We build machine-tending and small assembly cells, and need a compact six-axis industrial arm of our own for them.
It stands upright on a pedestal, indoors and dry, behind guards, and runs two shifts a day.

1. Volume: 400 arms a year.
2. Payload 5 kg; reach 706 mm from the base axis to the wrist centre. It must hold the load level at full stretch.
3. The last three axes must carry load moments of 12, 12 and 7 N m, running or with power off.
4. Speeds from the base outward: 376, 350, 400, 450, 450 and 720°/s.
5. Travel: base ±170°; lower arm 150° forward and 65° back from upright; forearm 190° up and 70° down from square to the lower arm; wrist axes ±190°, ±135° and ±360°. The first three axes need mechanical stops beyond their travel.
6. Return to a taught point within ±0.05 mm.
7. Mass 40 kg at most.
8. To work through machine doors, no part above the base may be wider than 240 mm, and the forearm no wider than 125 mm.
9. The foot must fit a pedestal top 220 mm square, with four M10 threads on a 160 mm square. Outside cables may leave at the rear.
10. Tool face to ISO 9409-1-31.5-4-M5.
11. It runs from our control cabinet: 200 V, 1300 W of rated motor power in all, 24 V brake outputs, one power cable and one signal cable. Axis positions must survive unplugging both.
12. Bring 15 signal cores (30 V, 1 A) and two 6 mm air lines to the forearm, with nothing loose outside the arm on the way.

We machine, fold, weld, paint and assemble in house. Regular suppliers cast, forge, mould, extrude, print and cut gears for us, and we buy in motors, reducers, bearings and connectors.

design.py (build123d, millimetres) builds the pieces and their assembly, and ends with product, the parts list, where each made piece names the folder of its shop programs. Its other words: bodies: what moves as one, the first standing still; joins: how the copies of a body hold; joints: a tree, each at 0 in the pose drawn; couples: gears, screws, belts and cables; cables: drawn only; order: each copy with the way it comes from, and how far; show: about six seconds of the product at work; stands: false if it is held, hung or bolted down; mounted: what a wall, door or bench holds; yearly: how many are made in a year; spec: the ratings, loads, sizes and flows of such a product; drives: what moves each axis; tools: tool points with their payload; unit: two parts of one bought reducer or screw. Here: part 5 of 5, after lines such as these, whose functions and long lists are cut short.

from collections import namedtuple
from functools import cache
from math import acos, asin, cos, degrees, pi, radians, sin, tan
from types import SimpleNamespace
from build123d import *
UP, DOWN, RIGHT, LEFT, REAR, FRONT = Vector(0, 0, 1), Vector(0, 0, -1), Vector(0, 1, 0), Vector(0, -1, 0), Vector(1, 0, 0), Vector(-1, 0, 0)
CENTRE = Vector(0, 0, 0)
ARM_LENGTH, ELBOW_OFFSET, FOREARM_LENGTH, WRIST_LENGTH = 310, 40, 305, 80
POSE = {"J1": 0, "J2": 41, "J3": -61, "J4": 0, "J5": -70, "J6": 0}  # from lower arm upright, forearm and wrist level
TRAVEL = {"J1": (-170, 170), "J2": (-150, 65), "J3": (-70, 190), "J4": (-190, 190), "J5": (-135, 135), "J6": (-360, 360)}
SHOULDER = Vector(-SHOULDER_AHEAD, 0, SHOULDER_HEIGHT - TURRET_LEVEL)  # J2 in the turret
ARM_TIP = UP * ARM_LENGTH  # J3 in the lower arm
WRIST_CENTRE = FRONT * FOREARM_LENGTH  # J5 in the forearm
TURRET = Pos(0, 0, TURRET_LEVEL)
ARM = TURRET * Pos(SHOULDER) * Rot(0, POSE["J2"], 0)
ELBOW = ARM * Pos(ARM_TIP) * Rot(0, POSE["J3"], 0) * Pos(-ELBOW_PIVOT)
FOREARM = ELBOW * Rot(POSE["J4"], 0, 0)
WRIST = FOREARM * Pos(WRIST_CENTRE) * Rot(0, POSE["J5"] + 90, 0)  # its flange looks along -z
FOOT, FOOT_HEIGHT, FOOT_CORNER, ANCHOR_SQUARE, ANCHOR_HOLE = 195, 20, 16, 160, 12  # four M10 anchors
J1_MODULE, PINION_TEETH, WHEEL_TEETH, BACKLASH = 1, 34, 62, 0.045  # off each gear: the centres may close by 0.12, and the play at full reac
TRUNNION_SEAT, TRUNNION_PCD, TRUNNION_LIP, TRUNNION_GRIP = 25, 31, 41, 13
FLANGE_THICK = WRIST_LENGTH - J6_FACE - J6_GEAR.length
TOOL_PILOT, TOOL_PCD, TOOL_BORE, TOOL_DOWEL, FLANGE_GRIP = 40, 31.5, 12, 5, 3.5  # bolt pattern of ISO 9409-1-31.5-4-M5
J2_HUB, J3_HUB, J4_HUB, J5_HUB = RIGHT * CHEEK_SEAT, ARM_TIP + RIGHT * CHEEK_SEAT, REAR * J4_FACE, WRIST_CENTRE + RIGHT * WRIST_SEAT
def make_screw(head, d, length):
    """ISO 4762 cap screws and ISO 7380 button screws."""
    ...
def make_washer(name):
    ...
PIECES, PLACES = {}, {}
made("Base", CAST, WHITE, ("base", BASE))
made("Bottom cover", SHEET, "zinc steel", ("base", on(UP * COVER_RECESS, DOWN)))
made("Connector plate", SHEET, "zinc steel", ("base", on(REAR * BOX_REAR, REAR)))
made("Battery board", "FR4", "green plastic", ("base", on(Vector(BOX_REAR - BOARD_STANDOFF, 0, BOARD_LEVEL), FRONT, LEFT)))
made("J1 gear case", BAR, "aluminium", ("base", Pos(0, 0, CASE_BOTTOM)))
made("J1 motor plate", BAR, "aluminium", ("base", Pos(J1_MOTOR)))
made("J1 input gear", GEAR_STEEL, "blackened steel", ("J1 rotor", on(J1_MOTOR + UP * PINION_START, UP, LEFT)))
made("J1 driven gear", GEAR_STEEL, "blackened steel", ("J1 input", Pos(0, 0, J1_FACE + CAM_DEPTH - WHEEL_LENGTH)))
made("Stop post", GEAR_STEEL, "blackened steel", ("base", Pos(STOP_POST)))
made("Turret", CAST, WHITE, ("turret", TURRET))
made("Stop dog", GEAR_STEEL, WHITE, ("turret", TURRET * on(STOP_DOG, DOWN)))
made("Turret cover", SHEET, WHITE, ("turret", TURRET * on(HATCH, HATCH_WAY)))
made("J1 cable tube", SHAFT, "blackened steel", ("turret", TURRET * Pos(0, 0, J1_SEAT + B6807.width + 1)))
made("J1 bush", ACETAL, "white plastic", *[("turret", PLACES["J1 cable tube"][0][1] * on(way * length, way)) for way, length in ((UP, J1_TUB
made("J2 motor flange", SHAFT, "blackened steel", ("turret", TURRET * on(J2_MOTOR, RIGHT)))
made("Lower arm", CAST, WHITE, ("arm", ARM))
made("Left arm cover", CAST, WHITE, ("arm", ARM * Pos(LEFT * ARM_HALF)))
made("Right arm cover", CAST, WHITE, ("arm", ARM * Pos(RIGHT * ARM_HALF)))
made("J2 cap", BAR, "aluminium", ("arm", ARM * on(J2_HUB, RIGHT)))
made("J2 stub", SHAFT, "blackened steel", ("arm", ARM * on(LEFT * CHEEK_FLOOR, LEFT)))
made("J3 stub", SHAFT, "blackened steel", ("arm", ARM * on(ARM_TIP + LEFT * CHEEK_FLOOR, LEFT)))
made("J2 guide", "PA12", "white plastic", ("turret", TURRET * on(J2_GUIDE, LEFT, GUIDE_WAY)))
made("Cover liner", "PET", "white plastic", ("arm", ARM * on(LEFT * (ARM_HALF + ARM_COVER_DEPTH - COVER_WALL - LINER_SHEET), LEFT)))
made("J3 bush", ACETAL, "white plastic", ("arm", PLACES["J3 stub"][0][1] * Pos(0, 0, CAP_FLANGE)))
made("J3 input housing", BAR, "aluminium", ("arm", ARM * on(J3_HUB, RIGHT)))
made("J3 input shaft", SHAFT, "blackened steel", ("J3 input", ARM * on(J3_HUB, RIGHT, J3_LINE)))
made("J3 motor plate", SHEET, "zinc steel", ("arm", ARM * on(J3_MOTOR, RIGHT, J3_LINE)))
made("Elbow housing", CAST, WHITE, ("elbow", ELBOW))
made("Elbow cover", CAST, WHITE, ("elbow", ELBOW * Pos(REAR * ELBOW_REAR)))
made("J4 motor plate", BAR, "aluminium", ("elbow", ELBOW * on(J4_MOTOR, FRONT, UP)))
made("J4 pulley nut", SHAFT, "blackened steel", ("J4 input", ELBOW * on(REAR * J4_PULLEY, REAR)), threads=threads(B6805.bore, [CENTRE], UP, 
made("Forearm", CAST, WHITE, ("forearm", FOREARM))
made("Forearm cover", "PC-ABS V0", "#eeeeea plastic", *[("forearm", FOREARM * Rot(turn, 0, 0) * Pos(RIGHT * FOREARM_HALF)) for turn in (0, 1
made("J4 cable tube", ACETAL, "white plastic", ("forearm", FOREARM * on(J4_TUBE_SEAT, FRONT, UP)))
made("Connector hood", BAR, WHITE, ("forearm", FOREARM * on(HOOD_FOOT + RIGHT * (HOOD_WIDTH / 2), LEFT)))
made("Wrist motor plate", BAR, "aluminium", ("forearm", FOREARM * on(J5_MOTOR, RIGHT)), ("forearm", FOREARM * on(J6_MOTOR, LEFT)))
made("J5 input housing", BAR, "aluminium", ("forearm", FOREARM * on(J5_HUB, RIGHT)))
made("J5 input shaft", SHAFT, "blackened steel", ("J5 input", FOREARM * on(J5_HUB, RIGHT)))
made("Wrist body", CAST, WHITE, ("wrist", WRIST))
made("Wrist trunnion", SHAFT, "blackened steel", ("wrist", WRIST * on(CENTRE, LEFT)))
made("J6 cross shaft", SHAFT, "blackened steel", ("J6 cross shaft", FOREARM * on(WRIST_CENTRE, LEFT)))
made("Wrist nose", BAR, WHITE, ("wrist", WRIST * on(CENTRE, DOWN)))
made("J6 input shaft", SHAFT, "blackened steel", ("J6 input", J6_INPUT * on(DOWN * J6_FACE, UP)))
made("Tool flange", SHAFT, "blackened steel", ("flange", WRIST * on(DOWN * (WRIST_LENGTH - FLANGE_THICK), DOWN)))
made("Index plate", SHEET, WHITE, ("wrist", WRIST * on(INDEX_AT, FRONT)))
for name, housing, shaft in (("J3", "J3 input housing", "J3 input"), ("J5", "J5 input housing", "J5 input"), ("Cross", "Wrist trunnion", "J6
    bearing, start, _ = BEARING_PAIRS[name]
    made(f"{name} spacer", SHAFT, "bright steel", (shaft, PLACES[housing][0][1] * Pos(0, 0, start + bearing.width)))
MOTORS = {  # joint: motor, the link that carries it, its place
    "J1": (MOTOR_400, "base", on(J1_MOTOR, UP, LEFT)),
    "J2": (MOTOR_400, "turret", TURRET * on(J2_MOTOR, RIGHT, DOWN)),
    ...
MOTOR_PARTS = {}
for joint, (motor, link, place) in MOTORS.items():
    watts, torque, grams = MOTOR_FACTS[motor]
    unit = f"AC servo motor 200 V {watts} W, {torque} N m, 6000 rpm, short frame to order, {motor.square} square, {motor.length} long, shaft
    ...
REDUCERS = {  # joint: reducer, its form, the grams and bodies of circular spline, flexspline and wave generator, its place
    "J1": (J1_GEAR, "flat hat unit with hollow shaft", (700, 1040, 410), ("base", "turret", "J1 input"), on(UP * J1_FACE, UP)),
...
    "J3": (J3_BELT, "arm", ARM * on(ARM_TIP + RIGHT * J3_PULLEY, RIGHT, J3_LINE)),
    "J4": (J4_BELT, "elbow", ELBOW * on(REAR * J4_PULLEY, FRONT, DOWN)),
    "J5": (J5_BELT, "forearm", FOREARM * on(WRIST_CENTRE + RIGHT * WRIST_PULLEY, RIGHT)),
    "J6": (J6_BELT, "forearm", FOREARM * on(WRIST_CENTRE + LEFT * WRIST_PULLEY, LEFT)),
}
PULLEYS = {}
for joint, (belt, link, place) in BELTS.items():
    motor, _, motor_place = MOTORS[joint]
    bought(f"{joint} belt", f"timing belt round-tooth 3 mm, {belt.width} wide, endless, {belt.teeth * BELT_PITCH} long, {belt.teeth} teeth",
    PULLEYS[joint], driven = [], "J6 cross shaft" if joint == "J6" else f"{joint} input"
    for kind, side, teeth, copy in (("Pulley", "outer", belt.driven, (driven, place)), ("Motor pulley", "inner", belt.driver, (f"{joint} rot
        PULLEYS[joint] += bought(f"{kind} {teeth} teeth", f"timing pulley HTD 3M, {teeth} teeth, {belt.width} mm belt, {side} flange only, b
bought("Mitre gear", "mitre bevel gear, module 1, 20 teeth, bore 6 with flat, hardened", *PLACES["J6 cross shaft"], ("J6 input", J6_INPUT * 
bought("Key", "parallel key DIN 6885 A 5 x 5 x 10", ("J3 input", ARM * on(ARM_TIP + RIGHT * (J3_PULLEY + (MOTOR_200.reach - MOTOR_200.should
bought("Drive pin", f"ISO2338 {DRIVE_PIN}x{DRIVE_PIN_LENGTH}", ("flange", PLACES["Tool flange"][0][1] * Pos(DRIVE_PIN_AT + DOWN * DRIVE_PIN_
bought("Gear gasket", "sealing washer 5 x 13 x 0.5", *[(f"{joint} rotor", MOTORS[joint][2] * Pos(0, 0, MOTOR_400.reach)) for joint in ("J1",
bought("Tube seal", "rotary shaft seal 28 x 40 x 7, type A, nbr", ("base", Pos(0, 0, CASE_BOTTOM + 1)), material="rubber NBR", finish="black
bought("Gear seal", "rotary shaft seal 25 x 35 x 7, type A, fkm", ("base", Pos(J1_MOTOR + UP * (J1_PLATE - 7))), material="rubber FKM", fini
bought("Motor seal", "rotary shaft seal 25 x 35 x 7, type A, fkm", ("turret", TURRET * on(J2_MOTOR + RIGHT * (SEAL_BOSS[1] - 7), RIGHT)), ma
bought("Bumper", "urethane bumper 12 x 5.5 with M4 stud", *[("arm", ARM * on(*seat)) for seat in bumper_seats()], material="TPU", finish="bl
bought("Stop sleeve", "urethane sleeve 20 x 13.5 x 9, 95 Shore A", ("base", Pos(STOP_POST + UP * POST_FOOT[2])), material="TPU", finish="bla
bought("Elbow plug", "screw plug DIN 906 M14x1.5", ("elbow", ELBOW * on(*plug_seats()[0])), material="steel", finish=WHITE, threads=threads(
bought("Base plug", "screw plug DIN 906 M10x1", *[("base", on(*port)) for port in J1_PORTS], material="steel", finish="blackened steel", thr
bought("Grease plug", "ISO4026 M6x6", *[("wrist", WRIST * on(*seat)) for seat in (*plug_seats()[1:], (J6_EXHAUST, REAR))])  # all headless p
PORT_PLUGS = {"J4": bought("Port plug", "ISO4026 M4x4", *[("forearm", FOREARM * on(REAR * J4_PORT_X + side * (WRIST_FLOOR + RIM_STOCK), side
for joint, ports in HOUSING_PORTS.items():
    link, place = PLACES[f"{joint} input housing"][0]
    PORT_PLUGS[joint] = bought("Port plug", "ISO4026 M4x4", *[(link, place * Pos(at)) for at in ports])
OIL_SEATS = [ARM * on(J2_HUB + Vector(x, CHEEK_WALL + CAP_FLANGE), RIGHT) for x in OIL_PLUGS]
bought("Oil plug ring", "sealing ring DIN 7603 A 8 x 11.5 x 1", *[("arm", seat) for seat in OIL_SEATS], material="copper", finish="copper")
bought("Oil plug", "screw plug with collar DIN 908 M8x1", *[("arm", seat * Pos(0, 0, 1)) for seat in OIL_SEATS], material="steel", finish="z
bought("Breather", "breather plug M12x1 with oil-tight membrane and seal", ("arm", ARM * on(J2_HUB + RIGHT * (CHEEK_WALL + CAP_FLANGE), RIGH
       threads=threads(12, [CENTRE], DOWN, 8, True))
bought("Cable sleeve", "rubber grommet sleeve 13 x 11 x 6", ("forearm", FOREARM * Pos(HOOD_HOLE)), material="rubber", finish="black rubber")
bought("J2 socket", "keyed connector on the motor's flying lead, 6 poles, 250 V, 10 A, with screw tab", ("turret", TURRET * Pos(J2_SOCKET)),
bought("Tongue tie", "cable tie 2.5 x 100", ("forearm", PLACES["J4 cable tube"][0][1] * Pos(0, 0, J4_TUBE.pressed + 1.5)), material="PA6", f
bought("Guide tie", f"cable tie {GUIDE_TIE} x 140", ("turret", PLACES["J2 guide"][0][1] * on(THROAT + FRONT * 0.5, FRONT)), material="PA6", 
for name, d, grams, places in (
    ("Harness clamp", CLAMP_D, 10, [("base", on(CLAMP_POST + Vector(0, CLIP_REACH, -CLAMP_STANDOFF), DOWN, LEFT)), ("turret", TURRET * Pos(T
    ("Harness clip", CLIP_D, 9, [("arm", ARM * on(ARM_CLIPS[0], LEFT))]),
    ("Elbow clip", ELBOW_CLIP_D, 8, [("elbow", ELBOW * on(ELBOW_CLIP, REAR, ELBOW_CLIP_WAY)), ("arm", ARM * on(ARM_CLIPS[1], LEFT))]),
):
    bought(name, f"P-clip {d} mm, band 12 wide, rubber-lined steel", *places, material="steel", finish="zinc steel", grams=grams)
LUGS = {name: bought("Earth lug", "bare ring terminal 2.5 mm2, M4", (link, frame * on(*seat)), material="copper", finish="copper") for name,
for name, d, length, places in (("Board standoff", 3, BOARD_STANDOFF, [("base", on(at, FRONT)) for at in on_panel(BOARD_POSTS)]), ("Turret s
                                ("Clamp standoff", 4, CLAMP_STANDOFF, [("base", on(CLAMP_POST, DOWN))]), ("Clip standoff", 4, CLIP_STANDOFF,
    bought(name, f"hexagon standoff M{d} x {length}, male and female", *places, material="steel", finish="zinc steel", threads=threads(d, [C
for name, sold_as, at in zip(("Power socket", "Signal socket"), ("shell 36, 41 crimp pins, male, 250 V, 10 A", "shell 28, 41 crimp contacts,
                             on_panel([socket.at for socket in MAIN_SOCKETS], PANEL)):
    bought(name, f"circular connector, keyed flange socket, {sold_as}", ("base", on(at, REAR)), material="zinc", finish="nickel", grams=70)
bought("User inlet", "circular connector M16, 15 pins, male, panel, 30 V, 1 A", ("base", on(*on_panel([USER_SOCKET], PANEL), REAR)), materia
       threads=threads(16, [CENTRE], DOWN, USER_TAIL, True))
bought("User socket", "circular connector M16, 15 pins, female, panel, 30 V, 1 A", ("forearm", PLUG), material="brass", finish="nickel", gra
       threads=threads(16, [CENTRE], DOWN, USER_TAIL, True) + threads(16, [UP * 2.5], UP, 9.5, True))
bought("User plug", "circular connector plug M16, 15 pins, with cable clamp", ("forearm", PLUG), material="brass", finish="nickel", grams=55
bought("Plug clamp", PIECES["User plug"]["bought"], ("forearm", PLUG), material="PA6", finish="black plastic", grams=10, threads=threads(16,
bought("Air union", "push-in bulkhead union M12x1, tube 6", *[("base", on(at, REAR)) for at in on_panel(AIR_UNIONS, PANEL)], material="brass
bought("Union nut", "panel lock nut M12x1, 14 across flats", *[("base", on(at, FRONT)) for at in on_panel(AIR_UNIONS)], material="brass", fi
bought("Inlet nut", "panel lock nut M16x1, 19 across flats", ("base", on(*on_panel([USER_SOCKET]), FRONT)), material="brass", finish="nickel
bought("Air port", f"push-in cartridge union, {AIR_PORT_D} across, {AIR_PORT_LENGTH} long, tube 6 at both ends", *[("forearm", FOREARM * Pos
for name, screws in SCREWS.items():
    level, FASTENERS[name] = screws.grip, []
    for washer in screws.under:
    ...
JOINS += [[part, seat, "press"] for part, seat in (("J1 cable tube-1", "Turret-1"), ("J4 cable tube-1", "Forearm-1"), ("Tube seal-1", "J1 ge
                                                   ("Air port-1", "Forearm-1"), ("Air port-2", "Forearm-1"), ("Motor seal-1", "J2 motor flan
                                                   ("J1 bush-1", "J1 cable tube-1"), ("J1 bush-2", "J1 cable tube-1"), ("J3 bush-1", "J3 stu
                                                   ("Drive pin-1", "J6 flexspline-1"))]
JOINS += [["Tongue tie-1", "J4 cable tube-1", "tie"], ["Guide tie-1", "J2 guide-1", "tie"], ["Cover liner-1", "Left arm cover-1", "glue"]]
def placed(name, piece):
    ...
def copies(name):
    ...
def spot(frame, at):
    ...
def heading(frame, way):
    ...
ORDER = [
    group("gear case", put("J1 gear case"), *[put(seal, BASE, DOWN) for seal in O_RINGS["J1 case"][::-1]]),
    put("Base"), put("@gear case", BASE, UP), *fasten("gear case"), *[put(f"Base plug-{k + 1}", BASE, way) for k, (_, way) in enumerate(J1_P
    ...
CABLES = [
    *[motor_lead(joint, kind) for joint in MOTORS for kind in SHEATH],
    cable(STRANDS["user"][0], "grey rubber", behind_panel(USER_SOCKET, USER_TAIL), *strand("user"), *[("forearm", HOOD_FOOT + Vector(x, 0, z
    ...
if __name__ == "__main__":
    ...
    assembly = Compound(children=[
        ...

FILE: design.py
        *placed("Cap screw M4x12", make_screw("Cap screw", 4, 12)),  # Cap screw M4x12
        *placed("Cap screw M5x14", make_screw("Cap screw", 5, 14)),  # Cap screw M5x14
        *placed("Cap screw M4x40", make_screw("Cap screw", 4, 40)),  # Cap screw M4x40
        *placed("Cap screw M4x18", make_screw("Cap screw", 4, 18)),  # Cap screw M4x18
        *placed("Cap screw M4x10", make_screw("Cap screw", 4, 10)),  # Cap screw M4x10
        *placed("Cap screw M3x18", make_screw("Cap screw", 3, 18)),  # Cap screw M3x18
        *placed("Cap screw M3x25", make_screw("Cap screw", 3, 25)),  # Cap screw M3x25
        *placed("Cap screw M3x8", make_screw("Cap screw", 3, 8)),  # Cap screw M3x8
        *placed("Heavy washer M4", make_washer("Heavy washer M4")),  # Heavy washer M4
        *placed("End washer M4", make_washer("End washer M4")),  # End washer M4
        *placed("Cap screw M3x14", make_screw("Cap screw", 3, 14)),  # Cap screw M3x14
        *placed("Cap screw M4x30", make_screw("Cap screw", 4, 30)),  # Cap screw M4x30
        *placed("End washer M3", make_washer("End washer M3")),  # End washer M3
        *placed("Disc spring M3", make_washer("Disc spring M3")),  # Disc spring M3
        *placed("Cap screw M3x10", make_screw("Cap screw", 3, 10)),  # Cap screw M3x10
        *placed("Cap screw M3x20", make_screw("Cap screw", 3, 20)),  # Cap screw M3x20
        *placed("Cap screw M3x35", make_screw("Cap screw", 3, 35)),  # Cap screw M3x35
        *placed("Button screw M2.5x5", make_screw("Button screw", 2.5, 5)),  # Button screw M2.5x5
    ])

# Each torque is the lesser of the reducer's rating and motor x ratio x 0.75.
# J2 runs in 15 cm3 of ISO VG 68 gear oil, 17 below its axis, for its 5890 rpm are more than grease allows; the others are greased, each through an inlet and an exhaust.
# The wrist's allowed moments (12, 12 and 7 N m) lie within its rated torques, and its brakes hold twice as much (25, 26 and 15).
AXES = {  # joint: the links that it joins, a frame, a point and the axis in it, rated and peak N m, degrees a second
    "J1": ("base", "turret", TURRET, CENTRE, UP, 53, 151, 376),
    "J2": ("turret", "arm", TURRET, SHOULDER, RIGHT, 87, 204, 350),
    "J3": ("arm", "elbow", ARM, ARM_TIP, RIGHT, 38, 96, 400),
    "J4": ("elbow", "forearm", ELBOW, J4_HUB, REAR, 19, 44, 450),
    "J5": ("forearm", "wrist", FOREARM, WRIST_CENTRE, RIGHT, 15, 29, 450),
    "J6": ("wrist", "flange", WRIST, DOWN * (WRIST_LENGTH - FLANGE_THICK), DOWN, 7, 23, 720),
}


def hinge(name, parent, child, frame, at=CENTRE, way=UP, **more):
    return {"name": name, "type": "hinge", "on": parent, "moves": child, "at": spot(frame, at), "axis": heading(frame, way), **more}


def aim(*angles):
    return {joint: angle - POSE[joint] for joint, angle in zip(AXES, angles)}


BODIES = {"base": []}
for name, places in PLACES.items():
    for copy, (body, _) in zip(copies(name), places):
        BODIES.setdefault(body, []).append(copy)

product = {
    "name": "Six-axis industrial robot arm, 5 kg, 706 mm",
    "yearly": 400,
    "pieces": PIECES,
    "bodies": BODIES,
    "joins": JOINS,
    "joints": [  # the ranges are the controller's, which also keeps wrist and forearm off base and turret, and a rolled forearm off the lower arm; it works behind guards
        *[hinge(joint, *axis[:5], range=[end - POSE[joint] for end in TRAVEL[joint]]) for joint, axis in AXES.items()],
        *[hinge(f"{joint} input", axis[0], f"{joint} input", *axis[2:5]) for joint, axis in AXES.items() if joint != "J2"],
        *[hinge(f"{joint} rotor", link, f"{joint} rotor", place) for joint, (_, link, place) in MOTORS.items()],
        hinge("J6 cross shaft", "wrist", "J6 cross shaft", WRIST, LEFT * TRUNNION_SEAT, LEFT),
    ],
    "couples": [
        *[{"follows": bodies[2], "drive": joint, "ratio": gear.ratio + 1 if joint == "J2" else -gear.ratio, "unit": True,
           "between": [f"{joint} wave generator-1", f"{joint} circular spline-1" if joint == "J2" else f"{joint} flexspline-1"]} for joint, (gear, _, _, bodies, _) in REDUCERS.items()],
        {"follows": "J1 rotor", "drive": "J1 input", "ratio": -WHEEL_TEETH / PINION_TEETH, "between": ["J1 input gear-1", "J1 driven gear-1"]},
        {"follows": "J6 cross shaft", "drive": "J6 input", "ratio": -1, "between": ["Mitre gear-1", "Mitre gear-2"]},
        *[{"follows": f"{joint} rotor", "drive": "J6 cross shaft" if joint == "J6" else f"{joint} input", "between": PULLEYS[joint][::-1], "belt": f"{joint} belt-1"} for joint in BELTS],
    ],
    "drives": [{"joint": joint, "by": MOTOR_PARTS[joint][:2], "rated": axis[5], "peak": axis[6], "speed": axis[7], "brake": True, **({"with": "J5"} if joint == "J6" else {})} for joint, axis in AXES.items()],
    "tools": [{"on": "Tool flange-1", "at": spot(WRIST, DOWN * WRIST_LENGTH), "payload_kg": 5}],
    # The controller stands in a cabinet of its own, with the six amplifiers, the brake outputs and the two-channel stop circuit, whose
    # contactors cut motor and brake power together. Rails:
    #   200 V three-phase from each amplifier, by the power socket (10 A a pole): J1, J2 2.8 A (9.3 peak), J3 1.6 A (5.8), J4 to J6 0.9 A (2.8)
    #   24 V, 1.8 A from the brake outputs, by the power socket: six brakes of 0.3 A, shut by springs
    #   5 V, 0.9 A from the encoder inputs, by the signal socket: six absolute encoders, each with a serial pair
    #   3.6 V, 0.4 mA from the battery board's fused lithium cell, by a plug and a pair of cores to each encoder: it keeps their counts with the outside cables off
    #   protective earth from the power socket to the base and its plate, on by the harness to a lug in each link, and in each power lead to its motor's frame
    # Each motor has a power lead (three phases, earth, brake pair) and an encoder lead (5 V, back-up and serial pairs), and its amplifier
    # guards it against overload. The user cable (15 cores, 30 V, 1 A) and two air tubes run from the connector plate to the forearm.
    "cables": CABLES,
    "order": ORDER,
    "show": [
        {"move": aim(45, -15, -5, 0, -70, 0), "seconds": 1.3},
        {"move": aim(45, -48, -2, 0, -40, 90), "seconds": 0.8},
        {"move": aim(-20, -10, 15, 100, 50, -90), "seconds": 1.2},
        {"move": aim(-130, -20, -5, -20, -65, -200), "seconds": 1.3},
        {"move": aim(-130, -50, 0, 0, -40, -280), "seconds": 0.7},
        {"move": aim(*POSE.values()), "seconds": 1.5},
    ],
    "stands": False,
    "mounted": ["Base-1"],
    "spec": {"grams": 36000, "volts": 200, "watts": 1300, "mates": [["Base-1", f"holes {ANCHOR_SQUARE}"], ["Tool flange-1", f"PCD {TOOL_PCD}"]],
             "flows": [{"of": "oil", "bar": 0, **{end: spot(seat, DOWN * 9) for end, seat in zip(("in", "out"), OIL_SEATS)}}],  # J2's bath, from filler to drain
             "loads": [{"on": "Tool flange-1", "newtons": 50}, *[{"joint": joint, "newton_metres": moment} for joint, moment in (("J4", 12), ("J5", 12), ("J6", 7))]]},
}
